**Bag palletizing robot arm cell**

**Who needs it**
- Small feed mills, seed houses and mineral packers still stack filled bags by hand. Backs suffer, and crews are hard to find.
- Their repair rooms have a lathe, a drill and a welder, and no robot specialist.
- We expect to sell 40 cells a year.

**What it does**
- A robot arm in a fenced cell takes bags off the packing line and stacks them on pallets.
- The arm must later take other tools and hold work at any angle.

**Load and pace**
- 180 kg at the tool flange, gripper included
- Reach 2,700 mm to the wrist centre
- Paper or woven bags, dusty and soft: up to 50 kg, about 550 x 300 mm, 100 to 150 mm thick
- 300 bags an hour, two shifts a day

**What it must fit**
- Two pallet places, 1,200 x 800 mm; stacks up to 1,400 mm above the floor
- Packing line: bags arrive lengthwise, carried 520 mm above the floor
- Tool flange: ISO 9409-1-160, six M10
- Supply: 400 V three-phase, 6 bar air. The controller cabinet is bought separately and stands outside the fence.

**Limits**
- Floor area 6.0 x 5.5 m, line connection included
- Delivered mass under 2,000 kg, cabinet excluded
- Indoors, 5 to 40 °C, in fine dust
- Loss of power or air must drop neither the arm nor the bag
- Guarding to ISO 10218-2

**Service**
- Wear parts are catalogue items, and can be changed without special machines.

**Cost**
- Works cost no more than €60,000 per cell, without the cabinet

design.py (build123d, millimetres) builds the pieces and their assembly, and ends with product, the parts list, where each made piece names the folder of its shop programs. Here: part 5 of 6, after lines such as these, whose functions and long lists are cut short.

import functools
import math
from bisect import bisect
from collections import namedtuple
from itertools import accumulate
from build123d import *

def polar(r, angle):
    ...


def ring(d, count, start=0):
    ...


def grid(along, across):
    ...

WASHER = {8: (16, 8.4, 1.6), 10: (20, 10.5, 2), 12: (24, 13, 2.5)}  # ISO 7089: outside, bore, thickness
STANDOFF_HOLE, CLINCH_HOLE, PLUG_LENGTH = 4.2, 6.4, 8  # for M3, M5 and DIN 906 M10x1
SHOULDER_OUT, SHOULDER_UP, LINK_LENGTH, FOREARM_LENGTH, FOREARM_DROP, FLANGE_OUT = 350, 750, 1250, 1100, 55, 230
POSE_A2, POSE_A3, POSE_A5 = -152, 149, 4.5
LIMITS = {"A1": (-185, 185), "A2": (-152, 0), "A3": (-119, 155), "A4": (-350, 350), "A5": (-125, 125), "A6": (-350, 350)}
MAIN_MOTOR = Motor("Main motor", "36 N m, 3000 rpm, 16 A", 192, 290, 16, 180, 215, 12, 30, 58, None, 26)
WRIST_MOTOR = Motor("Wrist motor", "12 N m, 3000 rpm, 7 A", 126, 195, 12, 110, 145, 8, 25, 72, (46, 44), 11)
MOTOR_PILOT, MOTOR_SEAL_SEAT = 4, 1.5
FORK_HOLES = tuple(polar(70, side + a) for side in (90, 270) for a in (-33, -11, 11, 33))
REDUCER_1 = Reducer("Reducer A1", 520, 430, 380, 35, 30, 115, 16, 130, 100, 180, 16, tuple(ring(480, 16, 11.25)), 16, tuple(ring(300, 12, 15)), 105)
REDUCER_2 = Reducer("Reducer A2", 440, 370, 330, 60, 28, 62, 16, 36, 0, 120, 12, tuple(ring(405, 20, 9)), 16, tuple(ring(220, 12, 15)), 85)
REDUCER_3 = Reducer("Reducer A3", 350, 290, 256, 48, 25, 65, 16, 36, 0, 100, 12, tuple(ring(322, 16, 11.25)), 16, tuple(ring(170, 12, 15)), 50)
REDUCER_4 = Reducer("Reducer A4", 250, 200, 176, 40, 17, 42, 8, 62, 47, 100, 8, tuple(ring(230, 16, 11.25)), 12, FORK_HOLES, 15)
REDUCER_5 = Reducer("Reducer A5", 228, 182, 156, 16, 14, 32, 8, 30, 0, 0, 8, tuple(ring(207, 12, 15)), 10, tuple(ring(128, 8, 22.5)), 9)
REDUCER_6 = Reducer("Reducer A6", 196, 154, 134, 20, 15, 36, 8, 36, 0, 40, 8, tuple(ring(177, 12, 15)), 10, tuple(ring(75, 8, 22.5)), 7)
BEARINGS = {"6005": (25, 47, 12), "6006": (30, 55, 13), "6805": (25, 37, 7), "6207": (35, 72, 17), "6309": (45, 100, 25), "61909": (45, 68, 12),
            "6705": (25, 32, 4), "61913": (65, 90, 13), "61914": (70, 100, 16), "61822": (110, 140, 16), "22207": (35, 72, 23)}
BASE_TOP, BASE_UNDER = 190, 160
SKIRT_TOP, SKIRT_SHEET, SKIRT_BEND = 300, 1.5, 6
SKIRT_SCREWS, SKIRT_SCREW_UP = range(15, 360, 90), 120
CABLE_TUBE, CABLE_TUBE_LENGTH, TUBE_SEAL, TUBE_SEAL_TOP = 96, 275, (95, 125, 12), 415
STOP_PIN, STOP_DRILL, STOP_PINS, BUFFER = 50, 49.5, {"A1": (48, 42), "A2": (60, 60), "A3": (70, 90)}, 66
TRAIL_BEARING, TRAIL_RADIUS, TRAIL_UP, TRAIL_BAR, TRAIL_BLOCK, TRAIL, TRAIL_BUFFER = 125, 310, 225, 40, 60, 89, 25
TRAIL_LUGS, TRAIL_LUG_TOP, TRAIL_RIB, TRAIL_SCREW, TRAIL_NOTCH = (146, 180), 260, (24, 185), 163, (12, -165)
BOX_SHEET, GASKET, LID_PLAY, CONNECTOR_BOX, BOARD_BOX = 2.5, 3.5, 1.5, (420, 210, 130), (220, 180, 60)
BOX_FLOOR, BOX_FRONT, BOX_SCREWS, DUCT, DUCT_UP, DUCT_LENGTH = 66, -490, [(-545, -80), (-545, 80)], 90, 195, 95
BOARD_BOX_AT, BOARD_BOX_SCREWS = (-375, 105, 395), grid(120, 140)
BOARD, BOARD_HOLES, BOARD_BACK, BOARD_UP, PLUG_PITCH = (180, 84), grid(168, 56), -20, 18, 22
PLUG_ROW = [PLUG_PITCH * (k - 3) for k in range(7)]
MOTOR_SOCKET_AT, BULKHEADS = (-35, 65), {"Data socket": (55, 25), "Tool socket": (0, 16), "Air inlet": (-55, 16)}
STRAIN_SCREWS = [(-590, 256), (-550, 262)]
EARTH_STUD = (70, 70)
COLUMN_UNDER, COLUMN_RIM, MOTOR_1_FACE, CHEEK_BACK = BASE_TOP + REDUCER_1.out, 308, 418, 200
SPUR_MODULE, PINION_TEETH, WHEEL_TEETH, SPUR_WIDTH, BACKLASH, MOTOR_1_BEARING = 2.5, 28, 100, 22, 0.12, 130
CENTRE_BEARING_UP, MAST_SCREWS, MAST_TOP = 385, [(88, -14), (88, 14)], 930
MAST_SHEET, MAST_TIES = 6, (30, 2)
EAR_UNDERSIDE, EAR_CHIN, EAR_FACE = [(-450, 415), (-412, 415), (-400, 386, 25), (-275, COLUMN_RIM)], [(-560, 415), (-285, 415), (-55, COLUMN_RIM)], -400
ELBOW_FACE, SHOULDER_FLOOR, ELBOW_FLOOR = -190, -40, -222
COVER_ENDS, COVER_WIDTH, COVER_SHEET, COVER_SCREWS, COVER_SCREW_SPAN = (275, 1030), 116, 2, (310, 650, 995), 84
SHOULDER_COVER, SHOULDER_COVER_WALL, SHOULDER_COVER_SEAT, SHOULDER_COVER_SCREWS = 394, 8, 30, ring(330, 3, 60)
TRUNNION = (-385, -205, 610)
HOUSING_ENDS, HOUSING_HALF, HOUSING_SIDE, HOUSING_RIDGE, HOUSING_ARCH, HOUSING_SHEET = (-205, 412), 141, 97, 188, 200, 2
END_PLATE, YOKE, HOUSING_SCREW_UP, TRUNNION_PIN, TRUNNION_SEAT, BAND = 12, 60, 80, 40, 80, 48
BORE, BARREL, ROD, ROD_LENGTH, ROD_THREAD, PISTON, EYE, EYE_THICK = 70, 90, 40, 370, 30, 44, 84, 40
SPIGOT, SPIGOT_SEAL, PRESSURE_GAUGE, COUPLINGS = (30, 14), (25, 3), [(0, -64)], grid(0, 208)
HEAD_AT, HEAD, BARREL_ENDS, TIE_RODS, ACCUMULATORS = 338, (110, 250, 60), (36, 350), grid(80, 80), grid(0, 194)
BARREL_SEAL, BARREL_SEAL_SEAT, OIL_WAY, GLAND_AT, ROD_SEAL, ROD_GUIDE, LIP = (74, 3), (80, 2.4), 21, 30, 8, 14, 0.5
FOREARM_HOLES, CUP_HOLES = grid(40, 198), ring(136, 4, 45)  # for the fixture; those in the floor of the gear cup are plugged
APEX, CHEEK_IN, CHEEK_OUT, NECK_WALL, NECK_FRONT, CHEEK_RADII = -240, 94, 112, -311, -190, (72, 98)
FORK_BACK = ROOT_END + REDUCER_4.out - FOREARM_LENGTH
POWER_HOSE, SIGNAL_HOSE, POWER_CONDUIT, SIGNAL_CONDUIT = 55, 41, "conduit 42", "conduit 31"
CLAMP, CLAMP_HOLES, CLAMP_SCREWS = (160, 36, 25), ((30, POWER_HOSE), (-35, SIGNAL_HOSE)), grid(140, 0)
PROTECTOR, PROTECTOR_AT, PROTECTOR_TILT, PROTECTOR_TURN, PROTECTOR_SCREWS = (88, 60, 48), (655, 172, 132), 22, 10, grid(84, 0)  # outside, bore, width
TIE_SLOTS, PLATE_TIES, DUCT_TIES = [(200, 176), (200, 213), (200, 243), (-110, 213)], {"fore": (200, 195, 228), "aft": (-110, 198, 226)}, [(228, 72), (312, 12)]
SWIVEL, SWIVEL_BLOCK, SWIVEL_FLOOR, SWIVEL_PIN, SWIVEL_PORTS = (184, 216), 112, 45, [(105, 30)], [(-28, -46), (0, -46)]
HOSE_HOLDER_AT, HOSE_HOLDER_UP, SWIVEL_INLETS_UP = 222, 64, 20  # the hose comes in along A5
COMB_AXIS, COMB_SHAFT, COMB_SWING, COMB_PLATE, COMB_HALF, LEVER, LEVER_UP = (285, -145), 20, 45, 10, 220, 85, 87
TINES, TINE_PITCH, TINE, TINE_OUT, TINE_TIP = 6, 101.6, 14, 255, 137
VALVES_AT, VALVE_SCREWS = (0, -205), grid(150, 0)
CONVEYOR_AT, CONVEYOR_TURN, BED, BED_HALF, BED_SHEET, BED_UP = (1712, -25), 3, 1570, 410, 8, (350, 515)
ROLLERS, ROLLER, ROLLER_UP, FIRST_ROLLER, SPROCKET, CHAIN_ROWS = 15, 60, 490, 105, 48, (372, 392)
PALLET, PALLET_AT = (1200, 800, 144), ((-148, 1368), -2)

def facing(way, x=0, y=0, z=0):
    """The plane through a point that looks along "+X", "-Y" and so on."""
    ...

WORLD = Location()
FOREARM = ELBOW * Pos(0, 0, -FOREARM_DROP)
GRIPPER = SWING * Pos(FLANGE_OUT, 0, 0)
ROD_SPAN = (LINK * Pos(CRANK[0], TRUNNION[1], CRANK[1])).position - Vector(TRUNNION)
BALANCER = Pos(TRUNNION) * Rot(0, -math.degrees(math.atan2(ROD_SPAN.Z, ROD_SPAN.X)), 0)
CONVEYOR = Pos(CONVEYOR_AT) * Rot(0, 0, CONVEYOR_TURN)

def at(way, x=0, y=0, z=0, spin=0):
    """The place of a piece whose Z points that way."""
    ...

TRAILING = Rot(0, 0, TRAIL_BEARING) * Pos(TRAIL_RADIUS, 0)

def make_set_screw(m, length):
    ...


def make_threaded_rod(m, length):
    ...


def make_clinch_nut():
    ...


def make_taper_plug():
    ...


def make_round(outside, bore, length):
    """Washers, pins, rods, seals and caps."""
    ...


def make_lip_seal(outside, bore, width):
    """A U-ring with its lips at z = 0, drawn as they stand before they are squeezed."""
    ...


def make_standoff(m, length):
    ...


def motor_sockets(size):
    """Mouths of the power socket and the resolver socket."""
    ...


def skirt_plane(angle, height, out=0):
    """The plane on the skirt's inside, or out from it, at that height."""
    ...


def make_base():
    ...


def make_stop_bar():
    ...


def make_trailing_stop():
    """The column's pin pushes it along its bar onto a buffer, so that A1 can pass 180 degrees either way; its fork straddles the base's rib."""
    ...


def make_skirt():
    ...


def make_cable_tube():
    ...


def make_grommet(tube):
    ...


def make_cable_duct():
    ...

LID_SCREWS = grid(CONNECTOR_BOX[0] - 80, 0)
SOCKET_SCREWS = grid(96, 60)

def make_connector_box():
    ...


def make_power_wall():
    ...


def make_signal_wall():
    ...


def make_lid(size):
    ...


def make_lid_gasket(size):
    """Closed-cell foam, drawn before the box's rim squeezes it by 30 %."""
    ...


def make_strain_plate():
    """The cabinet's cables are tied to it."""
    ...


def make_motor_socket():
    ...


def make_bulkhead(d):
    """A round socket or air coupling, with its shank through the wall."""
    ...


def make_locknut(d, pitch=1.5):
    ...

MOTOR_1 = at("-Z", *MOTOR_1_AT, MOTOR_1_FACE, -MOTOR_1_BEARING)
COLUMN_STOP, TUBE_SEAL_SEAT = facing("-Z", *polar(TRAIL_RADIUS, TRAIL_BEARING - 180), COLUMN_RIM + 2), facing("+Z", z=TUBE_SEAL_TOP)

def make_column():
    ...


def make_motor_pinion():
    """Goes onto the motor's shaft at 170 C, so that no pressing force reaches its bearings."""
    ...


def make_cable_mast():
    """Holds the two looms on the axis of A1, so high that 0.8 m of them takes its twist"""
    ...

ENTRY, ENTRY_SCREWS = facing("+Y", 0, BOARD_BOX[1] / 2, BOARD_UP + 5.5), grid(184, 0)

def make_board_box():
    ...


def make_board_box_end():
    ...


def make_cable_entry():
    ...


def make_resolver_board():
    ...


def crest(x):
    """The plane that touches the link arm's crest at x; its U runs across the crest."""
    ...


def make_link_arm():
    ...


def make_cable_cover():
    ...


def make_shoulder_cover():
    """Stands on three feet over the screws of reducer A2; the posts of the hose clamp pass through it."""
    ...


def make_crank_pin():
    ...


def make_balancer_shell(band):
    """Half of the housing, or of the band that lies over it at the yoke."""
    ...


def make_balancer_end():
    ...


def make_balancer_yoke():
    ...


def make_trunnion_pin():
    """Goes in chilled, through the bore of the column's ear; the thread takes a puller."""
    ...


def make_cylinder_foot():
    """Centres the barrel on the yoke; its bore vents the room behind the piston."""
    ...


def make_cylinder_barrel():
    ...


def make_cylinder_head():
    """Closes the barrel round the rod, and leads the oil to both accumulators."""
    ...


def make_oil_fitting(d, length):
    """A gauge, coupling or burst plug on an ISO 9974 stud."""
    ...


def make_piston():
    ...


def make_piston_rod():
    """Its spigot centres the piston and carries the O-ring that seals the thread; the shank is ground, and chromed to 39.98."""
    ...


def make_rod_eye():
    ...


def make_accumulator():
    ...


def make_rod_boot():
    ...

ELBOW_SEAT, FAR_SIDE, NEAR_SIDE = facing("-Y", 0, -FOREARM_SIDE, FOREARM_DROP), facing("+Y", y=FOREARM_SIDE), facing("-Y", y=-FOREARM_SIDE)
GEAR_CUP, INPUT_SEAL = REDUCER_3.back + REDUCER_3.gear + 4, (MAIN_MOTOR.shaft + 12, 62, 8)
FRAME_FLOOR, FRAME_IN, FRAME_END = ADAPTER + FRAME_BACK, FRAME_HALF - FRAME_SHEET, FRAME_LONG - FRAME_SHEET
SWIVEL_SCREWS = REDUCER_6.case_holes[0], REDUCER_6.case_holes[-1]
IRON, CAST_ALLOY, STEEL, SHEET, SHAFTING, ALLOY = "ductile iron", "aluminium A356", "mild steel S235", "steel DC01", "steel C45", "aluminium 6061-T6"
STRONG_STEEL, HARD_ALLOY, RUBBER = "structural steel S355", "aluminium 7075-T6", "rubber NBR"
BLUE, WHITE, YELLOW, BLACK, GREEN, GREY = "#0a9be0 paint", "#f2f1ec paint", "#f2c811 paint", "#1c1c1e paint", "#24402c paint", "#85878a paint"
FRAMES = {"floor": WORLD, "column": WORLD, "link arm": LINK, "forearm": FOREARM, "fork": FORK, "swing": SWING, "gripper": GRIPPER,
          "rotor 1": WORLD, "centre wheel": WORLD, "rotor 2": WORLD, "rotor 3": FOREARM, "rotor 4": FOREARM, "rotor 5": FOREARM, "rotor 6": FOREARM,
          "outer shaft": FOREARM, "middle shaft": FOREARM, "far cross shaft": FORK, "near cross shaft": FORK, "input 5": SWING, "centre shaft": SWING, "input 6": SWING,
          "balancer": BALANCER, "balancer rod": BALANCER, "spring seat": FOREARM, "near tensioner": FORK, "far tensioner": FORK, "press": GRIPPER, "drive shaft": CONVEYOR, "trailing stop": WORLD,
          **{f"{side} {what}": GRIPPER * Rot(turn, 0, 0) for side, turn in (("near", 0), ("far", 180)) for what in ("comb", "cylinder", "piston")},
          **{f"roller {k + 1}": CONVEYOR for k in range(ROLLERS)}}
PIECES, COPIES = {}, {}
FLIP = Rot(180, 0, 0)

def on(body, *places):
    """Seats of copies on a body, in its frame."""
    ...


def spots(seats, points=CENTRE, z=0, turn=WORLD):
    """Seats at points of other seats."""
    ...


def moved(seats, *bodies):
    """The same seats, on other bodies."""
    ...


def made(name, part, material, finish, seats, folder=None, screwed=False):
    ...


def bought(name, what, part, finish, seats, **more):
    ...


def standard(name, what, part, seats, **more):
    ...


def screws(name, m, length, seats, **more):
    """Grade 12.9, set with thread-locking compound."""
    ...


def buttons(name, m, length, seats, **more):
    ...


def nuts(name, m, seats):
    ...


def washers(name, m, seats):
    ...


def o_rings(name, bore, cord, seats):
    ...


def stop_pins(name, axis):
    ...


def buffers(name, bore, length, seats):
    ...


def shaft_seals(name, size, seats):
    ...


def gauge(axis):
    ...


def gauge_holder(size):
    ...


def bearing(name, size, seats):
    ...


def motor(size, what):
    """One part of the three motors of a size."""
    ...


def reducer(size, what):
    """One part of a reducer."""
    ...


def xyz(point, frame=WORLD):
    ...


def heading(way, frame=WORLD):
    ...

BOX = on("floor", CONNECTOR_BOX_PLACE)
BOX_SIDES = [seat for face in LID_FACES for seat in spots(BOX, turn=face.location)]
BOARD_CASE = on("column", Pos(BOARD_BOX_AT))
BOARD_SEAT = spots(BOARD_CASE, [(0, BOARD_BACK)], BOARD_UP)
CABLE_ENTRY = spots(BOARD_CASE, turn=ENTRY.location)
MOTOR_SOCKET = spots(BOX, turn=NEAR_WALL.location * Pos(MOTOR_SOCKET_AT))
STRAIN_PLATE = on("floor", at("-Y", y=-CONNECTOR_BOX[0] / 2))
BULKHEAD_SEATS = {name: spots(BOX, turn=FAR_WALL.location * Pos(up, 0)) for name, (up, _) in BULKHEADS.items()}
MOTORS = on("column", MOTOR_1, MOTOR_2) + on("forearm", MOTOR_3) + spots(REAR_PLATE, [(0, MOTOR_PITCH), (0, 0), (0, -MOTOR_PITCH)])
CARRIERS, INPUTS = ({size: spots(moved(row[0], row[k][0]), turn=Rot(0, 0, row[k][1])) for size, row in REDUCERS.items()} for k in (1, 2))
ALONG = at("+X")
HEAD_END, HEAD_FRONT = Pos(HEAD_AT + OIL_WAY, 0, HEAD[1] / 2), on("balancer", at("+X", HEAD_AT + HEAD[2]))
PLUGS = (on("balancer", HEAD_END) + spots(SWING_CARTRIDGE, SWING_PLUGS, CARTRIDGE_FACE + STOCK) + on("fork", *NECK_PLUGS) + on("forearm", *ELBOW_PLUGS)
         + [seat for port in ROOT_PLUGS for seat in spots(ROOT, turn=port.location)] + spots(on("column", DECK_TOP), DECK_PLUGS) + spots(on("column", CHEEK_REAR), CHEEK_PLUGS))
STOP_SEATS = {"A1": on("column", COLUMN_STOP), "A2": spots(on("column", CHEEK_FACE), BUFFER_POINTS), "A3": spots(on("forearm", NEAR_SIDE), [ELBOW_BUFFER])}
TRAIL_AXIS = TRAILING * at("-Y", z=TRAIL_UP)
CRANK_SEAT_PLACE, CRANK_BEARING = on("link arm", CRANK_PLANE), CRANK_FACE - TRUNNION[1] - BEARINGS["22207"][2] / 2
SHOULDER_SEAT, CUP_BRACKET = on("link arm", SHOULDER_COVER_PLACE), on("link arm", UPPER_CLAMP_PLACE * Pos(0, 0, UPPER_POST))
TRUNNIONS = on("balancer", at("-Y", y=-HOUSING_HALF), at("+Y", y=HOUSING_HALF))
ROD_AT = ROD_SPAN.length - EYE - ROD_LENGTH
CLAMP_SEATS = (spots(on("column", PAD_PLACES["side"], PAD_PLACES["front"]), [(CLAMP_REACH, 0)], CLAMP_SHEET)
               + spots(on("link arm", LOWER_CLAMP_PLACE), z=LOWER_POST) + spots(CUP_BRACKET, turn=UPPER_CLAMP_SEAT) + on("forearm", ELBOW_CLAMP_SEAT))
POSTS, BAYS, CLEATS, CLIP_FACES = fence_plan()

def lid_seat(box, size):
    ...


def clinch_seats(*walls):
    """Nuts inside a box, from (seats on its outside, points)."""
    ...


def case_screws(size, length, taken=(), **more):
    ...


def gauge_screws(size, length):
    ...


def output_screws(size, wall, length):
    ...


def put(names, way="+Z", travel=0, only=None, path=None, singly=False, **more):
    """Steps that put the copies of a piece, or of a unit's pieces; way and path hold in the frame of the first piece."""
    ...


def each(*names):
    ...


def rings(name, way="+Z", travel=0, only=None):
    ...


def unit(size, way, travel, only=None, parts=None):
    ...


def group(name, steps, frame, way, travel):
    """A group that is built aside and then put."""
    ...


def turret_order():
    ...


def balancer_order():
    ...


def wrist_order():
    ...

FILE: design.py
def forearm_order():
    outer = [*put("Outer shaft"), *put("Outer shaft key", only=[1]), *put("Outer pulley", "-Z"), *rings("Pulley bearing", "-Z")]
    plate = [*put("Motor plate"), *rings("Plate bearing"), *put("Nut bar")]
    motors = [step for k, pulley in ((1, 1), (3, 2)) for step in
              group(f"motor {k + 3}", [*unit(WRIST_MOTOR, "-Z", 0, [k]), *put("Small pulley", travel=60, only=[pulley]), *put("Pulley set screw", travel=25, only=[pulley])], FOREARM, "-X", 80)]
    return [*put("Forearm"), *put("Cup plug", travel=90), *put("Input seal", travel=90), *unit(REDUCER_3, "+Z", 250), *put("Reducer A3 case screw"), *put("Wrist root"), *put("Root screw", travel=190),
            *put("Root seal", travel=170), *rings("Root bearing", travel=160), *group("outer shaft", outer, FOREARM, "-X", 940), *put("Outer shaft key", only=[2], path=[(0, 0, 10), (0, 90, 0)]),
            *group("wrist", wrist_order(), FOREARM, "+X", 1010), *put("Reducer A4 case screw", path=[(0, 0, 31), (60, 0, 0)]),
            *put("Holder A4", "+X"), *put("Holder A4 screw", path=[(0, 0, 36), (60, 0, 0)]), *put("Middle shaft key", only=[1], path=[(0, 0, 10), (0, -45, 0)]),
            *put("Middle pulley", travel=45), *put("Motor belt", in_place="threaded"), *group("motor plate", plate, FOREARM, "-X", 20), *put("Motor plate screw"),
            *motors, *unit(WRIST_MOTOR, "-Z", 280, [2]), *put("Wrist motor screw", travel=220), *put("Motor seal", "-Z", only=[3]), *unit(MAIN_MOTOR, "-Z", 70, [3]), *put("Main motor screw", travel=320, only=range(9, 13)),
            *each("Window cap", "Holder A3", "Holder A3 screw", "Gauge A3", "Gauge A4", "Elbow stop pin", "Elbow buffer"), *put("Taper plug", only=range(6, 10)), *put("Elbow bracket", "-Y"), *put("Elbow bracket screw")]


def retractor_order():
    seat = [*put("Spring seat", "+X"), *put("Seat nut", travel=20), *put("Seat screw")]
    return [*put("Retractor sleeve"), *put("Retractor collar", "-Z", 40, [1]), *put("Retractor collar", travel=40, only=[2]), *put("Rear bush"), *group("spring seat", seat, COPIES["Spring seat"][0].place, "+Z", 350),
            *put("Retractor spring", travel=320), *each("Front bush", "Collar set screw", "Retractor plate", "Collar screw")]


def gripper_order():
    press = [*put(["Press cylinder", "Press yoke"]), *put("Press standoff")]
    return [*each("Frame back", "Frame side", "Frame end"), *put("Cylinder lug", "+X", 220), *put("Guide bar", "+X"), *put("Valve block", travel=400),
            *put("Valve block screw"), *group("press", press, GRIPPER, "+X", 400), *put("Press cylinder screw")]


def combs_order():
    steps, pin_path = [], [(0, 0, 36), (45, 0, 0)]
    for k, side in ((1, "near"), (2, "far")):
        comb = [*put("Comb hub", only=[k]), *put("Comb lever", travel=170, only=[k]), *put("Comb arm", travel=30, only=[k]), *put("Comb arm", "-Z", 30, [k + 2]), *put("Comb carrier", only=[k])]
        steps += [*put(["Comb cylinder", "Comb cylinder rod"], only=[k], path=[(40, 0, 0), (0, 0, 400)]), *put("Clevis pin", only=[k], path=[*pin_path, (0, 120, 0)]),
                  *put("Pin clip", "-X", 25, [k]), *group(f"{side} comb", comb, FRAMES[f"{side} comb"], "-Y", 110), *put("Clevis pin", only=[k + 2], path=[*pin_path, (0, -120, 0)]), *put("Pin clip", "-X", 25, [k + 2])]
    upper_nuts = [step for k, side in ((1, -1), (3, 1), (5, -1), (7, 1)) for step in put("Comb bearing nut", only=[k], path=[(0, 0, 16), (0, 60 * side, 0), (115, 0, 0)])]
    lower_nuts = put("Comb bearing nut", only=(2, 4, 6, 8), path=[(0, 0, 16), (70, 0, 0), (0, 0, -120)], singly=True)
    return steps + [*each("Comb shaft", "Hub screw"), *put(["Comb bearing housing", "Comb bearing insert"], travel=45), *put("Comb bearing screw"), *upper_nuts, *lower_nuts]


def tines_order():
    return [step for k, side in ((1, "near"), (2, "far")) for step in
            group(f"{side} tines", [*put("Tine bar", only=[k]), *put("Tine", "+X", only=range(k, 2 * TINES + 1, 2))], FRAMES[f"{side} comb"], "-Y", 260)]


def conveyor_order():
    guides = [step for k in (1, 2) for step in
              [{"group": f"bag guide {k}", "steps": [{"put": [f"Bag guide-{k}"]}, *put("Guide rod", only=(2 * k - 1, 2 * k)), *put("Bag guide lip", "-Y", only=(k, k + 2))]},
               {"put": [f"@bag guide {k}"], "path": [heading(Vector(0, 70 * (3 - 2 * k)), CONVEYOR), [0, 0, 200]]}]]
    return [*each("Conveyor foot", "Conveyor leg", "Foot washer", "Foot screw"), *put("Foot nut", travel=25),
            *put("Long stretcher", "+Y", 300), *put("Cross stretcher", "-Y", 300), *put("Drive plate", "+Y", 300), *put("Bed side", "+Y"),
            *put("Drive side", "+Y"), *put("Chain tray", travel=320),
            *put("Bed head"), *put("Bed tail", "+Y"), *each("Tail washer", "Tail screw"),
            *put(["Gearmotor", "Gearmotor shaft"], path=[(0, 0, -35), (0, -520, 0)]), *put("Gearmotor screw", singly=True), *put("Gearmotor washer", travel=20, singly=True), *put("Gearmotor nut", singly=True),
            *put(["Roller axle", "Roller"], "-Y"), *put("Roller chain", in_place="wound"), *put("Drive chain", in_place="wound"), *put("Roller screw"),
            *group("chain guard", each("Chain guard", "Chain guard nut"), WORLD, "+Z", 130), *put("Chain guard screw"), *put("Drive guard", "+Y"), *put("Drive guard screw"),
            *put("Bag sensor"), *put("Sensor nut", travel=40), *each("Bag stop", "Bag stop washer", "Bag stop screw"),
            *put("Guide post", "-Y"), *each("Guide post washer", "Guide post screw"), *guides, *put("Guide clamp screw")]


def order():
    board_box = [*each("Board box", "Board box end", "Board box nut"), *put("Board standoff", "-Z")]
    box = [*each("Connector box", "Power wall", "Signal wall", "Connector box nut", "Power wall nut"), *put("Earth stud", "-Z"), *put("Earth nut", travel=20), *put("Cable duct"), *put("Duct grommet"),
           *each("Motor socket", "Motor socket screw", *BULKHEADS, "Strain plate", "Strain plate screw"),
           *put("Large locknut", travel=20), *put("Small locknut", travel=20)]
    link, eye = each("Link arm", "Crank pin"), [*put("Rod eye"), *rings("Eye bearing", travel=40)]
    return [{"group": "turret", "steps": [{"put": ["Column-1"]}, *turret_order()[1:]]}, {"put": ["@turret"]},
            *group("connector box", box, WORLD, "-X", 220), *put("Connector box screw", path=[(0, 0, 25), (-120, 0, 0)]),
            *put("Cable mast"), *put("Mast screw"), *put("Motor seal", "-Z", only=(1, 2)), *group("motor 1", [*unit(MAIN_MOTOR, "-Z", 0, [1]), *put("Motor pinion")], WORLD, "+Z", 650),
            *unit(REDUCER_2, "+Z", 480), *put("Reducer A2 case screw"), *unit(MAIN_MOTOR, "-Z", 70, [2]), *put("Main motor screw", travel=320, only=range(1, 9)),
            *each("Shoulder stop pin", "Shoulder buffer", "Holder A2", "Holder A2 screw", "Gauge A1", "Gauge A2"), *put("Taper plug", only=range(10, 14)),
            *group("board box", board_box, WORLD, "+Z", 70), *put("Lid standoff"), *put("Resolver board", travel=50),
            *each("Board screw", "Cable entry", "Cable entry screw", "Clamp plate", "Clamp plate screw"), *put("Clamp half", "-Y", only=(1, 2)), *put("Clamp stud", only=range(1, 5)),
            *group("link arm", link, WORLD, "-Y", 450), *put("Reducer A2 output screw", travel=330),
            *put("Shoulder cover", travel=330), *put("Shoulder cover screw", travel=300), *group("rod eye", eye, WORLD, "-Y", 50), *each("Crank washer", "Crank screw"),
            *group("balancer", balancer_order(), BALANCER, "-X", 850), *put("Trunnion pin", travel=140),
            *rings("Trunnion bearing", travel=55), *put("Trunnion cap", "-Z", 20), *group("forearm", forearm_order(), WORLD, "+Y", 420), *put("Reducer A3 output screw", travel=200),
            *each("Long standoff", "Short standoff", "Cup bracket", "Cup bracket screw", "Protector ring", "Protector screw"), *put("Clamp half", "-Y", only=(3, 4, 5)),
            *put("Clamp stud", only=range(5, 11)), *group("retractor", retractor_order(), WORLD, "+Y", 30), *put("Retractor screw"),
            *put(["Swivel rotor", "Swivel stator"]), *group("gripper", gripper_order(), GRIPPER, "+X", 30), *put("Gripper screw", travel=480), *put("Side guide", "+X"), *put("Side guide screw"), *combs_order(),
            *put("Press plate", "-Z", 200), *put("Press plate screw", travel=180), *tines_order(), *put("Tine bar screw"), *put("Hose holder", "+X"), *put("Hose holder screw", travel=100),
            *put("Clamp half", "+Y", 60, (6, 8, 9, 10)), *put("Clamp half", only=[7], path=[(0, 50, 0), (220, 0, 0)]),
            *put("Clamp washer", travel=30), *put("Clamp nut", travel=30), *put("Cable cover", "-Y"), *put("Cable cover screw"),
            *group("board lid", each("Board lid", "Board gasket"), WORLD, "+Z", 33), *put("Board lid screw"),
            *group("connector lid", each("Connector lid", "Connector gasket"), WORLD, "-X", 33), *put("Connector lid screw"),
            *conveyor_order(), *put("Floor guide", "+X"), *each("Pallet", "Fence foot", "Fence post", "Post cap"), *put("Rail cleat", "+X"),
            *[step for bay in BAYS for step in put(f"Rail {bay} long", "-X", 60)], *put("Rail screw", travel=75, singly=True),
            *[step for bay in BAYS for step in put(f"Panel {bay} wide", "-Y")], *each("Mesh clip", "Clip screw")]


def reaching(point, height, bearing_angle):
    """Joint values that hold the gripper plumb, with the tines at a height over a point of the floor and the bag along a bearing."""
    out, up = math.hypot(*point[:2]) - SHOULDER_OUT, height + TINE_OUT + COMB_AXIS[0] + FLANGE_OUT - SHOULDER_UP
    span, forearm, turn = math.hypot(out, up), math.hypot(FOREARM_LENGTH, FOREARM_DROP), math.degrees(math.atan2(point[1], point[0]))
    a2 = -math.degrees(math.atan2(up, out) + math.acos((LINK_LENGTH ** 2 + span ** 2 - forearm ** 2) / (2 * LINK_LENGTH * span)))
    a3 = math.degrees(math.acos((span ** 2 - LINK_LENGTH ** 2 - forearm ** 2) / (2 * LINK_LENGTH * forearm)) - math.atan2(FOREARM_DROP, FOREARM_LENGTH))
    return {name: round(value, 2) for name, value in zip(LIMITS, (turn, a2 - POSE_A2, a3 - POSE_A3, 0, 90 - a2 - a3 - POSE_A5, turn - bearing_angle))}


def show():
    pick, pallet = xyz((FIRST_ROLLER + TINES * TINE_PITCH / 2, 0), CONVEYOR), Vector(PALLET_AT[0]) + Vector(250, 150)
    opened, closed = ({"near comb": swing, "far comb": swing, "press": press} for swing, press in ((COMB_SWING, 0), (0, 60)))
    moves = [({**reaching(pick, 950, CONVEYOR_TURN), **opened, "drive shaft": 720}, 1.6), (reaching(pick, 505, CONVEYOR_TURN), 0.6), (closed, 0.5), (reaching(pick, 950, CONVEYOR_TURN), 0.6),
             (reaching(tuple(pallet), 850, PALLET_AT[1]), 1.4), (reaching(tuple(pallet), 200, PALLET_AT[1]), 0.8), (opened, 0.5), (reaching(tuple(pallet), 850, PALLET_AT[1]), 0.7),
             ({"A1": 40, "A2": 45, "A3": -60, "A4": 60, "A5": 20, "A6": -60, **closed, "press": 0}, 1.1), (dict.fromkeys(LIMITS, 0), 1.1)]
    poses = accumulate((move for move, _ in moves), lambda pose, move: pose | move)
    return [{"move": pose, "seconds": seconds} for pose, (_, seconds) in zip(poses, moves)]


# ---------------------------------------------------------------- wiring
# Supply, all from the controller's cabinet, which holds a fuse for each rail, the amplifiers, the brake outputs and the two-channel stop circuit:
#   600 V bus, one amplifier for each motor: 16 A for A1 to A3, 7 A for A4 to A6, through the motor socket and six single cores each.
#   24 V, 1.3 A for each brake, among its motor's cores; the stop circuit cuts the amplifiers and these outputs, and the brakes close.
#   24 V, 0.5 A for the resolver board, with RS-422, through the data socket; J1 to J6 of the board excite and read the resolvers.
#   24 V, 0.3 A for the six coils of the three valves, one output each, and the three cylinder switches, through the tool socket; 6 bar through the air inlet; both cross A6 in the swivel.
#   400 V, 1.5 A for the conveyor's motor, from a contactor that the stop circuit opens; 24 V, 0.03 A for the bag sensor.
#   Earth: a core to each motor, and through it to its casting; a stud in the connector box for the base.

FREE_LENGTHS = {
    "Motor loom": [282, 1270, 465, 530, 290, 545, 560, 805, 1075, 1010, 600, 360, 315, 122, 225, 330, 500],
    "Signal loom": [180, 188, 235, 1387, 980, 66, 225, 68, 205, 68, 185, 68, 160, 68, 140, 68, 125, 68, 115, 230, 340, 550, 248, 489, 645, 1045, 960, 560, 335, 315, 140,
                    230, 325, 500, 455, 2380, 82, 120],
    "Comb cylinder 1": [390, 480, 350], "Press cylinder 1": [270, 340, 205], "Comb cylinder 2": [145, 135, 105],
    "Valve cable": [275], "Valve hose": [320], "Earth lead": [200], "Conveyor cable": [1300], "Sensor cable": [2100]}
ELBOW_BOWS = [[(30, -420, 60), (75, -525, 155), (185, -595, 230), (330, -595, 265), (455, -515, 265), (510, -380, 230)],
              [(80, -410, 75), (85, -500, 175), (160, -565, 265), (290, -570, 310), (405, -500, 290), (445, -380, 238)]]
MOTOR_CORES = (("U", "black"), ("V", "brown"), ("PE", "green-yellow"), ("BRAKE+", "red"), ("BRAKE-", "blue"), ("W", "grey"))
CORE_COLOURS = ("white", "brown", "green", "yellow", "grey", "pink", "blue", "red", "black", "violet", "grey-pink", "red-blue")
RESOLVER_CORES = ("REF", "REFLO", "SIN", "SINLO", "COS", "COSLO")  # each winding has a twisted pair of its own


def way_on(body, *points):
    return [xyz(p, FRAMES[body]) for p in points]


def terminal(name, k, by, plane, exit=None, **more):
    """The end of a cable on a copy; plane and exit hold in the frame of its piece."""
    copy = COPIES[name][k]
    mouth = copy.place * plane.location
    return {"on": copy.name, "by": by, "at": xyz((0, 0, 0), mouth), "out": heading("+Z", mouth), "row": heading("+X", mouth),
            **({"exit": heading(exit, copy.place)} if exit else {}), **more}


def motor_plugs(socket, by, **more):
    return {f"m{k + 1}": terminal(f"{size.name} case", k % 3, by, motor_sockets(size)[socket], "+Z", keyed="by the length of its branch", **more)
            for k, size in enumerate([MAIN_MOTOR] * 3 + [WRIST_MOTOR] * 3)}


def hold(name, k, point, way, how="by"):
    copy = COPIES[name][k]
    return {how: copy.name, "at": xyz(point, copy.place), "along": heading(way, copy.place)}


def breakout(body, point, way):
    return {"at": xyz(point, FRAMES[body]), "along": heading(way, FRAMES[body])}


def loom_holds(k, radius, *on_plate):
    """Where the motor loom (0) or the signal loom (1) is held, from its radii in the base and on the retractor's plate."""
    holes = CLAMP_HOLES[k][0]
    return {"duct": hold("Cable duct", 0, (*polar(DUCT / 2 - 3 - radius, DUCT_TIES[k][0]), DUCT_TIES[k][1]), "+Z", "tie"), "mast": hold("Cable mast", 0, (19 - radius, MAST_TIES[k], MAST_TOP - MOTOR_1_FACE - 30), "+Z", "tie"),
            **{name: {**hold("Clamp half", n, (holes, 0, 0), "+Z"), "after": f"Clamp half-{n + 1}"} for n, name in enumerate(("side", "front", "lower", "upper", "elbow"), len(CLAMP_SEATS))},
            **{name: hold("Retractor plate", 0, (u, ups[k], -r), "+X", "tie") for (name, (u, *ups)), r in zip(PLATE_TIES.items(), on_plate)}}


def hose_runs(k, cover):
    """The conduit from the column to the forearm; it is clamped at both sides of A2 and of A3."""
    ways = [("side", way_on("column", *[[(385, 275, 431), (460, 110, 431)], [(340, 245, 431), (398, 100, 431)]][k]), "front"),
            ("front", way_on("column", *[[(440, -190, 410), (320, -300, 450), (245, -310, 585), (255, -285, 760)], [(395, -150, 440), (385, -230, 540), (345, -235, 720)]][k]), "lower"),
            ("lower", way_on("link arm", *[[(400, -260, -15), (750, -270, 55), (1000, -275, 75)], [(400, -260, -80), (750, -270, -15), (980, -275, 15)]][k]), "upper"),
            ("upper", way_on("forearm", *ELBOW_BOWS[k]), "elbow")]
    return [(*run, cover) for run in ways]


def harness(name, ends, holds, runs, cables, after="Hose holder screw-1", lengths=None):
    """Runs are (from, points, to) and maybe a cover, in the order of their free lengths."""
    return {"name": name, "after": after, "ends": ends, "holds": holds, "cables": cables,
            "runs": [{"via": [start, length, *points, end], **dict(zip(["cover"], cover))} for (start, points, end, *cover), length in zip(runs, lengths or FREE_LENGTHS[name], strict=True)]}


def cable(kind, start, end, nets, amps, colour, first=1, colours=CORE_COLOURS):
    return {"kind": f"{kind} {colour}", "from": start, "to": end,
            "cores": [[net, str(first + k), str(k + 1), colours[k], amps(net) if callable(amps) else amps] for k, net in enumerate(nets)]}


def tool_cable(start, end):
    """One core for each of the six valve coils and three switches."""
    nets = ("0V_IO", "+24V_IO", *[f"OUT{k}" for k in range(1, 7)], "IN1", "IN2", "IN3", "FE")
    return cable("12x0.14 screened robot cable", start, end, nets, lambda net: 0.3 if "V_IO" in net else 0.05, "grey")


def air_hose(d, bore, start, end):
    return {"kind": f"PU hose {d}x{bore}", "d": d, "from": start, "to": end}


def motor_loom():
    """Single fine-stranded cores, which bear three times the 230 degrees a metre that A1 twists them by."""
    ends = {"x30": terminal("Motor socket", 0, "heavy-duty 36", facing("-Z", z=-12), amps=40, mm2=6), **motor_plugs(0, "M23 6", amps=28, mm2=6)}
    holds = {**loom_holds(0, 14.5, 10, 7.5), "deck": breakout("column", (20, 250, 730), "+Y"), "rear": breakout("forearm", (-215, 150, 150), "-Z")}
    runs = [("x30", way_on("floor", (-575, -50, 160), (-520, -17, 180)), "duct", "ties"), ("duct", way_on("floor", (-320, -17, 130), (-200, -10, 55), (-40, 10, 70), (0, 16, 300)), "mast", "braid"),
            ("mast", way_on("column", (5, 70, 985), (12, 140, 940), (18, 175, 790)), "deck", "braid"), ("deck", way_on("column", (-70, 340, 620), (-170, 290, 520)), "m1"),
            ("deck", way_on("column", (110, 300, 730)), "m2"), ("deck", way_on("column", (10, 380, 640), (40, 440, 470)), "side", POWER_CONDUIT), *hose_runs(0, POWER_CONDUIT),
            ("elbow", way_on("forearm", (440, -130, 205), (415, 20, 235), (340, 135, 200)), "fore"), ("fore", way_on("forearm", (135, 190, 180), (150, 230, 90)), "m3"),
            ("fore", [], "aft"), ("aft", [], "rear"), ("rear", way_on("forearm", (-290, 130, 120)), "m4"), ("rear", way_on("forearm", (-250, 135, 20)), "m5"),
            ("rear", way_on("forearm", (-240, 140, -130)), "m6")]
    wires = [[net if net == "PE" else f"{net}{k + 1}", f"x30.{6 * k + n + 1}", f"m{k + 1}.{n + 1}", f"{1 if 'BRAKE' in net else mm2} mm2 flex 600 V {colour}",
              0 if net == "PE" else 1.3 if "BRAKE" in net else amps]
             for k, (mm2, amps) in enumerate([(6, 16)] * 3 + [(1.5, 7)] * 3) for n, (net, colour) in enumerate(MOTOR_CORES)]
    return {**harness("Motor loom", ends, holds, [run if len(run) > 3 else (*run, "grey sleeve") for run in runs], []), "wires": wires}


def earth_lead():
    ends = {"socket": terminal("Motor socket", 0, "ferrule", facing("+X", 38, 0, -8)),
            "stud": terminal("Earth stud", 0, "ring M6", Plane((0, 0, BOX_SHEET), x_dir=(0, 0, 1), z_dir=(1, 0, 0)))}
    return {**harness("Earth lead", ends, {}, [("socket", [], "stud")], []), "wires": [["PE", "socket.1", "stud.1", "6 mm2 green-yellow"]]}

def signal_loom():
    inside, plugs = facing("-Z", z=-14), ["j7", *[f"j{k}" for k in range(1, 7)]]
    ends = {"x31": terminal("Data socket", 0, "M23 12", inside), "x32": terminal("Tool socket", 0, "M12 12", inside), "inlet": terminal("Air inlet", 0, "fitting", inside),
            **{j: {"board": "Resolver board-1", "ref": j.upper(), "keyed": "by its place in the cable entry", "fitted_in_place": True} for j in plugs}, **motor_plugs(1, "M17 6"),
            "valves": terminal("Swivel stator", 0, "M12 12", facing("+X", SWIVEL_BLOCK, 7, SWIVEL_INLETS_UP), fitted_in_place=True),
            "supply": terminal("Swivel stator", 0, "fitting", facing("+X", SWIVEL_BLOCK, -11, SWIVEL_INLETS_UP))}
    holds = {**loom_holds(1, 9.2, 9.8, 9.3), **{f"entry {j}": hold("Cable entry", 0, (x, 0, 6), "+Z") for j, x in zip(plugs, PLUG_ROW)},
             "board": breakout("column", (-270, 300, 425), "+X"), "deck": breakout("column", (-60, 330, 480), "+X"),
             "rear": breakout("forearm", (-225, 185, 190), "-Z"), "seat": hold("Spring seat", 0, (0, 0, 80), "+Z"), "holder": hold("Hose holder", 0, (0, 0, 32), "+X")}
    runs = [("x31", [], "duct"), ("x32", [], "duct"), ("inlet", [], "duct"),
            ("duct", way_on("floor", (-320, 25, 130), (-190, 40, 30), (0, 70, 30), (60, -10, 70), (0, -16, 300)), "mast", "braid"),
            ("mast", way_on("column", (-40, 20, 985), (-150, 80, 950), (-250, 200, 740), (-220, 350, 540)), "deck", "braid"),
            *[run for j in plugs for run in ((j, [], f"entry {j}"), (f"entry {j}", [], "board"))], ("board", [], "deck", "braid"),
            ("deck", way_on("column", (-10, 300, 510), (-110, 270, 540)), "m1"), ("deck", way_on("column", (70, 310, 600), (160, 310, 770)), "m2"),
            ("deck", way_on("column", (60, 365, 440)), "side", SIGNAL_CONDUIT), *hose_runs(1, SIGNAL_CONDUIT),
            ("elbow", way_on("forearm", (385, -150, 205), (365, 10, 225), (310, 120, 220)), "fore", "ties"), ("fore", way_on("forearm", (140, 215, 210), (150, 265, 120)), "m3"),
            ("fore", [], "aft", "ties"), ("aft", [], "rear"), ("rear", way_on("forearm", (-300, 160, 160)), "m4"), ("rear", way_on("forearm", (-270, 165, 60)), "m5"),
            ("rear", way_on("forearm", (-260, 170, -100)), "m6"), ("aft", way_on("forearm", (-200, 170, 270), (-170, 185, 350)), "seat"),
            ("seat", way_on("forearm", (390, 185, 245), (520, 178, 185), PROTECTOR_AT, (790, 210, 95), (900, 360, 70), (1000, 600, 40), (1170, 740, 20), (1310, 560, 10)), "holder", SIGNAL_CONDUIT),
            ("holder", [], "valves"), ("holder", [], "supply")]
    cables = [cable("6x0.25 screened twisted-pair robot cable", "x31", "j7", ("+24V", "GND", "TX_A", "TX_B", "RX_A", "RX_B"), 0.5, "green"),
              *[cable("6x0.14 screened twisted-pair robot cable", f"j{k}", f"m{k}", [f"{net}{k}" for net in RESOLVER_CORES], 0.05, "green") for k in range(1, 7)],
              tool_cable("x32", "valves"), air_hose(10, 7, "inlet", "supply")]
    return harness("Signal loom", ends, holds, runs, cables)


def valve_lines():
    """Signals and air from the swivel to the valves."""
    lines = [("Valve cable", "M12 12", 22, tool_cable("swivel", "valves")), ("Valve hose", "fitting", -15, air_hose(10, 7, "swivel", "valves"))]
    return [harness(name, {"swivel": terminal("Swivel rotor", 0, by, facing("+Z", *port, FRAME_FLOOR)), "valves": terminal("Valve block", 0, by, facing("-X", -64, along, 36))}, {},
                    [("swivel", way_on("gripper", (FRAME_FLOOR + 80, -115, VALVES_AT[1] + along + 65)), "valves")], [kind]) for (name, by, along, kind), port in zip(lines, SWIVEL_PORTS)]


def gripper_lines():
    """Two hoses and a switch lead from the valves to each cylinder."""
    lines = []
    for n, (name, k, lane, ports) in enumerate([("Comb cylinder", 0, -100, [facing("-X", -32, 0, z) for z in (134, 40)] + [facing("-X", -29, 0, 112)]),
                                                ("Press cylinder", 0, 0, [facing("+X", 60, y, z) for y, z in ((8, 15), (0, 120), (-15, 25))]),
                                                ("Comb cylinder", 1, 0, [facing("+Y", 0, 32, z) for z in (40, 134)] + [facing("+Y", 0, 29, 112)])]):
        for line, port in enumerate(ports):
            start = facing("+Y", 40 * (n - 1) + (-10, 10, 0)[line], 45, (26, 26, 48)[line]) if n < 2 else facing("+Z", (-40, 40, 0)[line], 28, 62)
            ends = {"valve": terminal("Valve block", 0, "M8 3" if line == 2 else "fitting", start), "cylinder": terminal(name, k, "lead" if line == 2 else "fitting", port)}
            points = way_on("gripper", *[(FRAME_FLOOR + (26, 14, 48)[line], lane + 10 * line, z) for z in (-40, 40)]) if lane else []
            kind = cable("3x0.14 robot cable", "valve", "cylinder", ("+24V_IO", f"IN{n + 1}", "0V_IO"), 0.02, "black") if line == 2 else air_hose(6, 4, "valve", "cylinder")
            lines.append(harness(f"{name} {k + 1} {('hose A', 'hose B', 'switch')[line]}", ends, {}, [("valve", points, "cylinder")], [kind],
                                 lengths=[FREE_LENGTHS[f"{name} {k + 1}"][line]]))
    return lines


def conveyor_cable():
    ends = {"motor": terminal("Gearmotor", 0, "mould", facing("+X", 125, 0, -285)), "cabinet": {"by": "open", "at": xyz((1680, 200, 5), CONVEYOR), "out": heading("-X", CONVEYOR)}}
    return harness("Conveyor cable", ends, {}, [("motor", [xyz((620, 80, 120), CONVEYOR), xyz((850, 160, 5), CONVEYOR)], "cabinet")],
                   [cable("4x1.5 cable", "cabinet", "motor", ("L1", "L2", "L3", "PE"), 1.5, "black", colours=("brown", "black", "grey", "green-yellow"))], "Gearmotor screw-4")


def sensor_cable():
    ends = {"sensor": terminal("Bag sensor", 0, "M12 4", facing("-Z", z=-60), "-Y"), "cabinet": {"by": "open", "at": xyz((1680, 225, 3), CONVEYOR), "out": heading("-X", CONVEYOR)}}
    return harness("Sensor cable", ends, {}, [("sensor", [xyz((-30, 60, 120), CONVEYOR), xyz((150, 200, 3), CONVEYOR)], "cabinet")],
                   [cable("4x0.25 cable", "cabinet", "sensor", ("+24V_IO", "NO_BAG", "0V_IO", "BAG"), 0.03, "black", colours=("brown", "white", "blue", "black"))], "Sensor nut-2")


if __name__ == "__main__":
    assembly = Compound(children=[
        *made("Base", make_base(), IRON, BLUE, on("floor")),  # Base
        *made("Skirt", make_skirt(), SHEET, WHITE, on("floor", at("-Z", z=SKIRT_TOP))),  # Skirt
        *buttons("Skirt screw", 5, 10, on("floor", *[skirt_plane(a, SKIRT_SCREW_UP, SKIRT_SHEET) for a in SKIRT_SCREWS])),  # Skirt screw
        *made("Cable tube", make_cable_tube(), STEEL, "steel", on("floor", Pos(0, 0, BASE_UNDER))),  # Cable tube
        *shaft_seals("Tube seal", TUBE_SEAL, spots(on("column", TUBE_SEAL_SEAT), z=-TUBE_SEAL[2])),  # Tube seal
        *bought("Tube grommet", "edge bush for a 90 mm bore", make_grommet(CABLE_TUBE), "black plastic", on("floor", at("-Z", z=BASE_UNDER), at("+Z", z=BASE_UNDER + CABLE_TUBE_LENGTH)), material="PA6"),  # Tube grommet
        *made("Connector box", make_connector_box(), SHEET, BLACK, BOX),  # Connector box
        *made("Power wall", make_power_wall(), SHEET, BLACK, BOX),  # Power wall
        *made("Signal wall", make_signal_wall(), SHEET, BLACK, BOX),  # Signal wall
        *standard("Connector box nut", "CLINCH M5", make_clinch_nut(), clinch_seats((BOX_SIDES, LID_SCREWS))),  # Connector box nut
        *standard("Power wall nut", "CLINCH M5", make_clinch_nut(), clinch_seats((MOTOR_SOCKET, SOCKET_SCREWS), (STRAIN_PLATE, STRAIN_SCREWS))),  # Power wall nut
        *standard("Earth stud", "STUD M6x16", make_round(6, 0, 16), spots(BOX, [EARTH_STUD])),  # Earth stud
        *nuts("Earth nut", 6, spots(BOX, [EARTH_STUD], BOX_SHEET + 1)),  # Earth nut
        *made("Cable duct", make_cable_duct(), STEEL, BLACK, on("floor", at("+X", BOX_FRONT, 0, DUCT_UP))),  # Cable duct
        *bought("Duct grommet", "edge bush for an 84 mm bore", make_grommet(DUCT), "black plastic", on("floor", at("+X", BOX_FRONT + DUCT_LENGTH, 0, DUCT_UP)), material="PA6"),  # Duct grommet
        *screws("Connector box screw", 8, 16, spots(on("floor"), BOX_SCREWS, BOX_FLOOR + BOX_SHEET)),  # Connector box screw
        *made("Connector lid", make_lid(CONNECTOR_BOX), SHEET, BLACK, lid_seat(BOX, CONNECTOR_BOX)),  # Connector lid
        *made("Connector gasket", make_lid_gasket(CONNECTOR_BOX), "foam", "black rubber", spots(lid_seat(BOX, CONNECTOR_BOX), z=BOX_SHEET)),  # Connector gasket
        *buttons("Connector lid screw", 5, 8, spots(BOX_SIDES, LID_SCREWS, BOX_SHEET)),  # Connector lid screw
        *made("Strain plate", make_strain_plate(), STEEL, BLACK, STRAIN_PLATE),  # Strain plate
        *buttons("Strain plate screw", 5, 10, spots(STRAIN_PLATE, STRAIN_SCREWS, 4)),  # Strain plate screw
        *bought("Motor socket", "heavy-duty bulkhead connector, 36 contacts, 690 V 40 A", make_motor_socket(), GREY, MOTOR_SOCKET, grams=550),  # Motor socket
        *screws("Motor socket screw", 5, 10, spots(MOTOR_SOCKET, SOCKET_SCREWS, 5)),  # Motor socket screw
        *bought("Data socket", "M23 bulkhead socket, 12 contacts", make_bulkhead(25), "nickel", BULKHEAD_SEATS["Data socket"], grams=70),  # Data socket
        *bought("Tool socket", "M12 bulkhead socket, 12 contacts", make_bulkhead(16), "nickel", BULKHEAD_SEATS["Tool socket"], grams=25),  # Tool socket
        *bought("Air inlet", "bulkhead push-in fitting for 10 mm hose", make_bulkhead(16), "nickel", BULKHEAD_SEATS["Air inlet"], grams=30),  # Air inlet
        *bought("Large locknut", "locknut M25x1.5", make_locknut(25), "nickel", spots(BULKHEAD_SEATS["Data socket"], z=-BOX_SHEET, turn=FLIP)),  # Large locknut
        *bought("Small locknut", "locknut M16x1.5", make_locknut(16), "nickel", spots(BULKHEAD_SEATS["Tool socket"] + BULKHEAD_SEATS["Air inlet"], z=-BOX_SHEET, turn=FLIP)),  # Small locknut
        *reducer(REDUCER_1, "case"),  # Reducer A1 case
        *reducer(REDUCER_1, "carrier"),  # Reducer A1 carrier
        *reducer(REDUCER_1, "disc"),  # Reducer A1 disc
        *reducer(REDUCER_1, "crank"),  # Reducer A1 crank
        *reducer(REDUCER_1, "bearing"),  # Reducer A1 bearing
        *reducer(REDUCER_1, "seal"),  # Reducer A1 seal
        *reducer(REDUCER_1, "input"),  # Reducer A1 input
        *case_screws(REDUCER_1, 55),  # Reducer A1 case screw
        *output_screws(REDUCER_1, BASE_TOP - BASE_UNDER, 50),  # Reducer A1 output screw
        *reducer(REDUCER_2, "case"),  # Reducer A2 case
        *reducer(REDUCER_2, "carrier"),  # Reducer A2 carrier
        *reducer(REDUCER_2, "disc"),  # Reducer A2 disc
        *reducer(REDUCER_2, "crank"),  # Reducer A2 crank
        *reducer(REDUCER_2, "bearing"),  # Reducer A2 bearing
        *reducer(REDUCER_2, "seal"),  # Reducer A2 seal
        *reducer(REDUCER_2, "input"),  # Reducer A2 input
        *case_screws(REDUCER_2, 50),  # Reducer A2 case screw
        *output_screws(REDUCER_2, -SHOULDER_FLOOR, 60),  # Reducer A2 output screw
        *reducer(REDUCER_3, "case"),  # Reducer A3 case
        *reducer(REDUCER_3, "carrier"),  # Reducer A3 carrier
        *reducer(REDUCER_3, "disc"),  # Reducer A3 disc
        *reducer(REDUCER_3, "crank"),  # Reducer A3 crank
        *reducer(REDUCER_3, "bearing"),  # Reducer A3 bearing
        *reducer(REDUCER_3, "seal"),  # Reducer A3 seal
        *reducer(REDUCER_3, "input"),  # Reducer A3 input
        *case_screws(REDUCER_3, 50),  # Reducer A3 case screw
        *output_screws(REDUCER_3, ELBOW_FACE - ELBOW_FLOOR, 50),  # Reducer A3 output screw
        *reducer(REDUCER_4, "case"),  # Reducer A4 case
        *reducer(REDUCER_4, "carrier"),  # Reducer A4 carrier
        *reducer(REDUCER_4, "disc"),  # Reducer A4 disc
        *reducer(REDUCER_4, "crank"),  # Reducer A4 crank
        *reducer(REDUCER_4, "bearing"),  # Reducer A4 bearing
        *reducer(REDUCER_4, "seal"),  # Reducer A4 seal
        *reducer(REDUCER_4, "input"),  # Reducer A4 input
        *case_screws(REDUCER_4, 30, finish="blackened steel"),  # Reducer A4 case screw
        *washers("Fork washer", 12, spots(CARRIERS[REDUCER_4], FORK_HOLES, REDUCER_4.out + NECK_WALL - 2 - FORK_BACK)),  # Fork washer
        *output_screws(REDUCER_4, NECK_WALL - 2 - FORK_BACK + WASHER[12][2], 40),  # Reducer A4 output screw
        *reducer(REDUCER_5, "case"),  # Reducer A5 case
        *reducer(REDUCER_5, "carrier"),  # Reducer A5 carrier
        *reducer(REDUCER_5, "disc"),  # Reducer A5 disc
        *reducer(REDUCER_5, "crank"),  # Reducer A5 crank
        *reducer(REDUCER_5, "bearing"),  # Reducer A5 bearing
        *reducer(REDUCER_5, "seal"),  # Reducer A5 seal
        *reducer(REDUCER_5, "input"),  # Reducer A5 input
        *case_screws(REDUCER_5, 30),  # Reducer A5 case screw
        *output_screws(REDUCER_5, CHEEK_OUT - CHEEK_IN - 10, 20),  # Reducer A5 output screw
        *reducer(REDUCER_6, "case"),  # Reducer A6 case
        *reducer(REDUCER_6, "carrier"),  # Reducer A6 carrier
        *reducer(REDUCER_6, "disc"),  # Reducer A6 disc
        *reducer(REDUCER_6, "crank"),  # Reducer A6 crank
        *reducer(REDUCER_6, "bearing"),  # Reducer A6 bearing
        *reducer(REDUCER_6, "seal"),  # Reducer A6 seal
        *reducer(REDUCER_6, "input"),  # Reducer A6 input
        *case_screws(REDUCER_6, 30, SWIVEL_SCREWS),  # Reducer A6 case screw
        *output_screws(REDUCER_6, 12, 25),  # Reducer A6 output screw
        *motor(MAIN_MOTOR, "case"),  # Main motor case
        *motor(MAIN_MOTOR, "stator"),  # Main motor stator
        *motor(MAIN_MOTOR, "rotor"),  # Main motor rotor
        *motor(MAIN_MOTOR, "bearing"),  # Main motor bearing
        *motor(MAIN_MOTOR, "brake"),  # Main motor brake
        *motor(MAIN_MOTOR, "resolver"),  # Main motor resolver
        *motor(WRIST_MOTOR, "case"),  # Wrist motor case
        *motor(WRIST_MOTOR, "stator"),  # Wrist motor stator
        *motor(WRIST_MOTOR, "rotor"),  # Wrist motor rotor
        *motor(WRIST_MOTOR, "bearing"),  # Wrist motor bearing
        *motor(WRIST_MOTOR, "brake"),  # Wrist motor brake
        *motor(WRIST_MOTOR, "resolver"),  # Wrist motor resolver
        *o_rings("Motor seal", MAIN_MOTOR.pilot, 2, spots(MOTORS[:3], z=MOTOR_SEAL_SEAT / 2)),  # Motor seal
        *screws("Main motor screw", 12, 35, spots(MOTORS[:3], ring(MAIN_MOTOR.bolts, 4, 45), -MAIN_MOTOR.flange, FLIP)),  # Main motor screw
        *screws("Wrist motor screw", 8, 30, spots(MOTORS[3:], ring(WRIST_MOTOR.bolts, 4, 45), -WRIST_MOTOR.flange, FLIP)),  # Wrist motor screw
        *made("Column", make_column(), IRON, BLUE, on("column")),  # Column
        *bearing("Centre bearing outer ring", "61822", on("column", Pos(0, 0, CENTRE_BEARING_UP))),  # Centre bearing outer ring
        *bearing("Centre bearing inner ring", "61822", on("centre wheel", Pos(0, 0, CENTRE_BEARING_UP))),  # Centre bearing inner ring
        *made("Motor pinion", make_motor_pinion(), "case-hardening steel 16MnCr5", "steel", spots(on("rotor 1", MOTOR_1), z=MAIN_MOTOR.reach - SPUR_WIDTH - 2)),  # Motor pinion
        *made("Cable mast", make_cable_mast(), STEEL, BLACK, on("column", Pos(0, 0, MOTOR_1_FACE))),  # Cable mast
        *screws("Mast screw", 8, 20, spots(on("column"), MAST_SCREWS, MOTOR_1_FACE + MAST_SHEET)),  # Mast screw
        *made("Board box", make_board_box(), SHEET, BLACK, BOARD_CASE),  # Board box
        *made("Board box end", make_board_box_end(), SHEET, BLACK, BOARD_CASE + spots(BOARD_CASE, turn=Rot(0, 0, 180))),  # Board box end
        *standard("Board box nut", "CLINCH M5", make_clinch_nut(), clinch_seats((CABLE_ENTRY, ENTRY_SCREWS))),  # Board box nut
        *bought("Lid standoff", f"hexagon standoff M6x{BOARD_BOX[2]}", make_standoff(6, BOARD_BOX[2]), "zinc steel", spots(BOARD_CASE, BOARD_BOX_SCREWS, BOX_SHEET)),  # Lid standoff
        *standard("Board standoff", f"STANDOFF M3x{BOARD_UP}", make_round(STANDOFF_HOLE, 3, BOARD_UP), spots(BOARD_SEAT, BOARD_HOLES, -BOARD_UP)),  # Board standoff
        *made("Resolver board", make_resolver_board(), "FR4", "green plastic", BOARD_SEAT),  # Resolver board
        *screws("Board screw", 3, 6, spots(BOARD_SEAT, BOARD_HOLES, 1.6)),  # Board screw
        *bought("Cable entry", "split EMC cable entry strip IP65, 7 conductive grommets that bond the screens to the box", make_cable_entry(), "black plastic", CABLE_ENTRY, material="PA6"),  # Cable entry
        *screws("Cable entry screw", 5, 16, spots(CABLE_ENTRY, ENTRY_SCREWS, 12)),  # Cable entry screw
        *made("Board lid", make_lid(BOARD_BOX), SHEET, BLACK, lid_seat(BOARD_CASE, BOARD_BOX)),  # Board lid
        *made("Board gasket", make_lid_gasket(BOARD_BOX), "foam", "black rubber", spots(lid_seat(BOARD_CASE, BOARD_BOX), z=BOX_SHEET)),  # Board gasket
        *buttons("Board lid screw", 6, 10, spots(BOARD_CASE, BOARD_BOX_SCREWS, BOARD_BOX[2] + 2 * BOX_SHEET)),  # Board lid screw
        *made("Stop bar", make_stop_bar(), "alloy steel 42CrMo4", "steel", on("floor", TRAIL_AXIS)),  # Stop bar
        *standard("Stop bar screw", "ISO4026 M8x12", make_set_screw(8, 12), on("floor", TRAILING * Pos(0, TRAIL_SCREW, TRAIL_UP + TRAIL_BAR / 2 + 11.96))),  # Stop bar screw
        *made("Trailing stop", make_trailing_stop(), STRONG_STEEL, "zinc steel", spots(on("trailing stop", TRAIL_AXIS), z=-TRAIL_BLOCK / 2)),  # Trailing stop
        *buffers("Base buffer", TRAIL_BAR, TRAIL_BUFFER, spots(on("floor", TRAIL_AXIS, TRAIL_AXIS * FLIP), z=TRAIL + TRAIL_BLOCK / 2)),  # Base buffer
        *stop_pins("Column stop pin", "A1"),  # Column stop pin
        *stop_pins("Shoulder stop pin", "A2"),  # Shoulder stop pin
        *stop_pins("Elbow stop pin", "A3"),  # Elbow stop pin
        *buffers("Shoulder buffer", STOP_PIN, STOP_PINS["A2"][1], STOP_SEATS["A2"]),  # Shoulder buffer
        *buffers("Elbow buffer", STOP_PIN, STOP_PINS["A3"][1], STOP_SEATS["A3"]),  # Elbow buffer
        *gauge_holder(REDUCER_2),  # Holder A2
        *gauge_screws(REDUCER_2, 55),  # Holder A2 screw
        *gauge_holder(REDUCER_3),  # Holder A3
        *gauge_screws(REDUCER_3, 55),  # Holder A3 screw
        *gauge_holder(REDUCER_4),  # Holder A4
        *gauge_screws(REDUCER_4, 35),  # Holder A4 screw
        *gauge_holder(REDUCER_6),  # Holder A6
        *gauge_screws(REDUCER_6, 35),  # Holder A6 screw
        *gauge("A1"),  # Gauge A1
        *gauge("A2"),  # Gauge A2
        *gauge("A3"),  # Gauge A3
        *gauge("A4"),  # Gauge A4
        *gauge("A5"),  # Gauge A5
        *gauge("A6"),  # Gauge A6
        *made("Link arm", make_link_arm(), IRON, BLUE, on("link arm")),  # Link arm
        *made("Shoulder cover", make_shoulder_cover(), CAST_ALLOY, BLUE, SHOULDER_SEAT),  # Shoulder cover
        *screws("Shoulder cover screw", 6, 40, spots(SHOULDER_SEAT, SHOULDER_COVER_SCREWS, SHOULDER_COVER_SEAT), finish=BLUE),  # Shoulder cover screw
        *made("Cable cover", make_cable_cover(), SHEET, WHITE, on("link arm")),  # Cable cover
        *buttons("Cable cover screw", 5, 10, spots(on("link arm", *map(crest, COVER_SCREWS)), grid(COVER_SCREW_SPAN, 0), COVER_SHEET)),  # Cable cover screw
        *made("Crank pin", make_crank_pin(), "alloy steel 42CrMo4", "steel", CRANK_SEAT_PLACE),  # Crank pin
        *bearing("Eye bearing outer ring", "22207", spots(moved(CRANK_SEAT_PLACE, "balancer rod"), z=CRANK_BEARING)),  # Eye bearing outer ring
        *bearing("Eye bearing inner ring", "22207", spots(CRANK_SEAT_PLACE, z=CRANK_BEARING)),  # Eye bearing inner ring
        *bought("Crank washer", "washer ISO 7094 12", make_round(44, 13.5, 4), "zinc steel", spots(CRANK_SEAT_PLACE, z=CRANK_BEARING + BEARINGS["22207"][2])),  # Crank washer
        *screws("Crank screw", 12, 20, spots(CRANK_SEAT_PLACE, z=CRANK_BEARING + BEARINGS["22207"][2] + 4)),  # Crank screw
        *bearing("Trunnion bearing outer ring", "22207", spots(moved(TRUNNIONS, "column", "column"), z=19)),  # Trunnion bearing outer ring
        *bearing("Trunnion bearing inner ring", "22207", spots(TRUNNIONS, z=19)),  # Trunnion bearing inner ring
        *bought("Trunnion cap", "bore end cap 72x8", make_round(72.03, 0, 8), "white plastic", spots(on("column", at("+Y", TRUNNION[0], EAR_FACE + 2, TRUNNION[2]), at("-Y", TRUNNION[0], -6, TRUNNION[2]))), material="PA6"),  # Trunnion cap
        *made("Balancer yoke", make_balancer_yoke(), STRONG_STEEL, BLACK, on("balancer", at("+X", -YOKE / 2))),  # Balancer yoke
        *made("Trunnion pin", make_trunnion_pin(), "alloy steel 42CrMo4", "steel", TRUNNIONS),  # Trunnion pin
        *made("Cylinder foot", make_cylinder_foot(), SHAFTING, "steel", on("balancer", ALONG)),  # Cylinder foot
        *made("Cylinder barrel", make_cylinder_barrel(), SHAFTING, "steel", on("balancer", ALONG)),  # Cylinder barrel
        *made("Cylinder head", make_cylinder_head(), SHAFTING, "steel", on("balancer", at("+X", HEAD_AT)), screwed=True),  # Cylinder head
        *o_rings("Barrel seal", *BARREL_SEAL, on("balancer", at("+X", BARREL_ENDS[1] - BARREL_SEAL_SEAT[1] / 2))),  # Barrel seal
        *bought("Rod seal", "rod seal 40x50x8, NBR with fabric, 250 bar", make_lip_seal(ROD + 10, ROD, ROD_SEAL), "black rubber", on("balancer", at("+X", HEAD_AT + GLAND_AT)), material="rubber NBR"),  # Rod seal
        *bought("Rod guide", "bronze bush 40x50x14, bore D8, which closes to 40.05 in its seat", make_round(ROD + 10.05, ROD + 0.05, ROD_GUIDE), "bronze", on("balancer", at("+X", HEAD_AT + GLAND_AT + ROD_SEAL)), material="bronze"),  # Rod guide
        *bought("Taper plug", "taper screw plug DIN 906 M10x1, coated with sealant", make_taper_plug(), "zinc steel", PLUGS),  # Taper plug
        *bought("Cup plug", "taper screw plug DIN 906 M10x1, coated with sealant", make_taper_plug(), "zinc steel", spots(on("forearm", ELBOW_SEAT), CUP_HOLES, -GEAR_CUP)),  # Cup plug
        *bought("Pressure gauge", "pressure gauge 40 mm, 0 to 250 bar, damped, back connection M10x1 with seal", make_oil_fitting(40, 46), "stainless steel", spots(HEAD_FRONT, PRESSURE_GAUGE), grams=110),  # Pressure gauge
        *bought("Oil coupling", "filling and bleeding coupling M16x2 with check valve and cap, 630 bar, stud M10x1 with seal", make_oil_fitting(19, 38), "zinc steel", spots(HEAD_FRONT, COUPLINGS)),  # Oil coupling
        *bought("Burst plug", "burst disc plug 250 bar, M10x1 with seal", make_oil_fitting(15, 18), "zinc steel", on("balancer", FLIP * HEAD_END)),  # Burst plug
        *standard("Tie rod", "ROD M12x405", make_threaded_rod(12, 405), spots(on("balancer", ALONG), TIE_RODS, HEAD_AT + 19)),  # Tie rod
        *nuts("Tie rod nut", 12, spots(on("balancer", ALONG), TIE_RODS, -YOKE / 2, FLIP)),  # Tie rod nut
        *bought("Accumulator", "diaphragm accumulator 1 l, 330 bar, nitrogen, M22x1.5 with seal ring", make_accumulator(), BLACK, spots(on("balancer", ALONG), ACCUMULATORS, HEAD_AT, FLIP), grams=2900),  # Accumulator
        *made("Piston", make_piston(), IRON, "steel", on("balancer rod", at("+X", ROD_AT - PISTON)), screwed=True),  # Piston
        *bought("Piston seal", "piston seal 70x60x12, NBR with fabric, 250 bar", make_lip_seal(BORE, BORE - 10, 12), "black rubber", on("balancer rod", at("-X", ROD_AT - PISTON + 26)), material="rubber NBR"),  # Piston seal
        *made("Piston rod", make_piston_rod(), "alloy steel 42CrMo4", "chrome", on("balancer rod", at("+X", ROD_AT)), screwed=True),  # Piston rod
        *o_rings("Spigot seal", *SPIGOT_SEAL, on("balancer rod", at("+X", ROD_AT - SPIGOT[1] / 2))),  # Spigot seal
        *made("Rod eye", make_rod_eye(), STRONG_STEEL, BLUE, on("balancer rod", at("-Y", ROD_SPAN.length, EYE_THICK / 2)), screwed=True),  # Rod eye
        *made("Balancer end", make_balancer_end(), STEEL, BLACK, on("balancer", at("+X", HOUSING_ENDS[0]), at("+X", HOUSING_ENDS[1] - END_PLATE))),  # Balancer end
        *bought("Rod boot", "rod boot for 40 mm", make_rod_boot(), "black rubber", on("balancer", at("+X", HOUSING_ENDS[1] - END_PLATE)), material="rubber NBR"),  # Rod boot
        *made("Balancer shell", make_balancer_shell(False), SHEET, BLACK, on("balancer", WORLD, FLIP)),  # Balancer shell
        *made("Balancer band", make_balancer_shell(True), SHEET, BLACK, on("balancer", WORLD, FLIP)),  # Balancer band
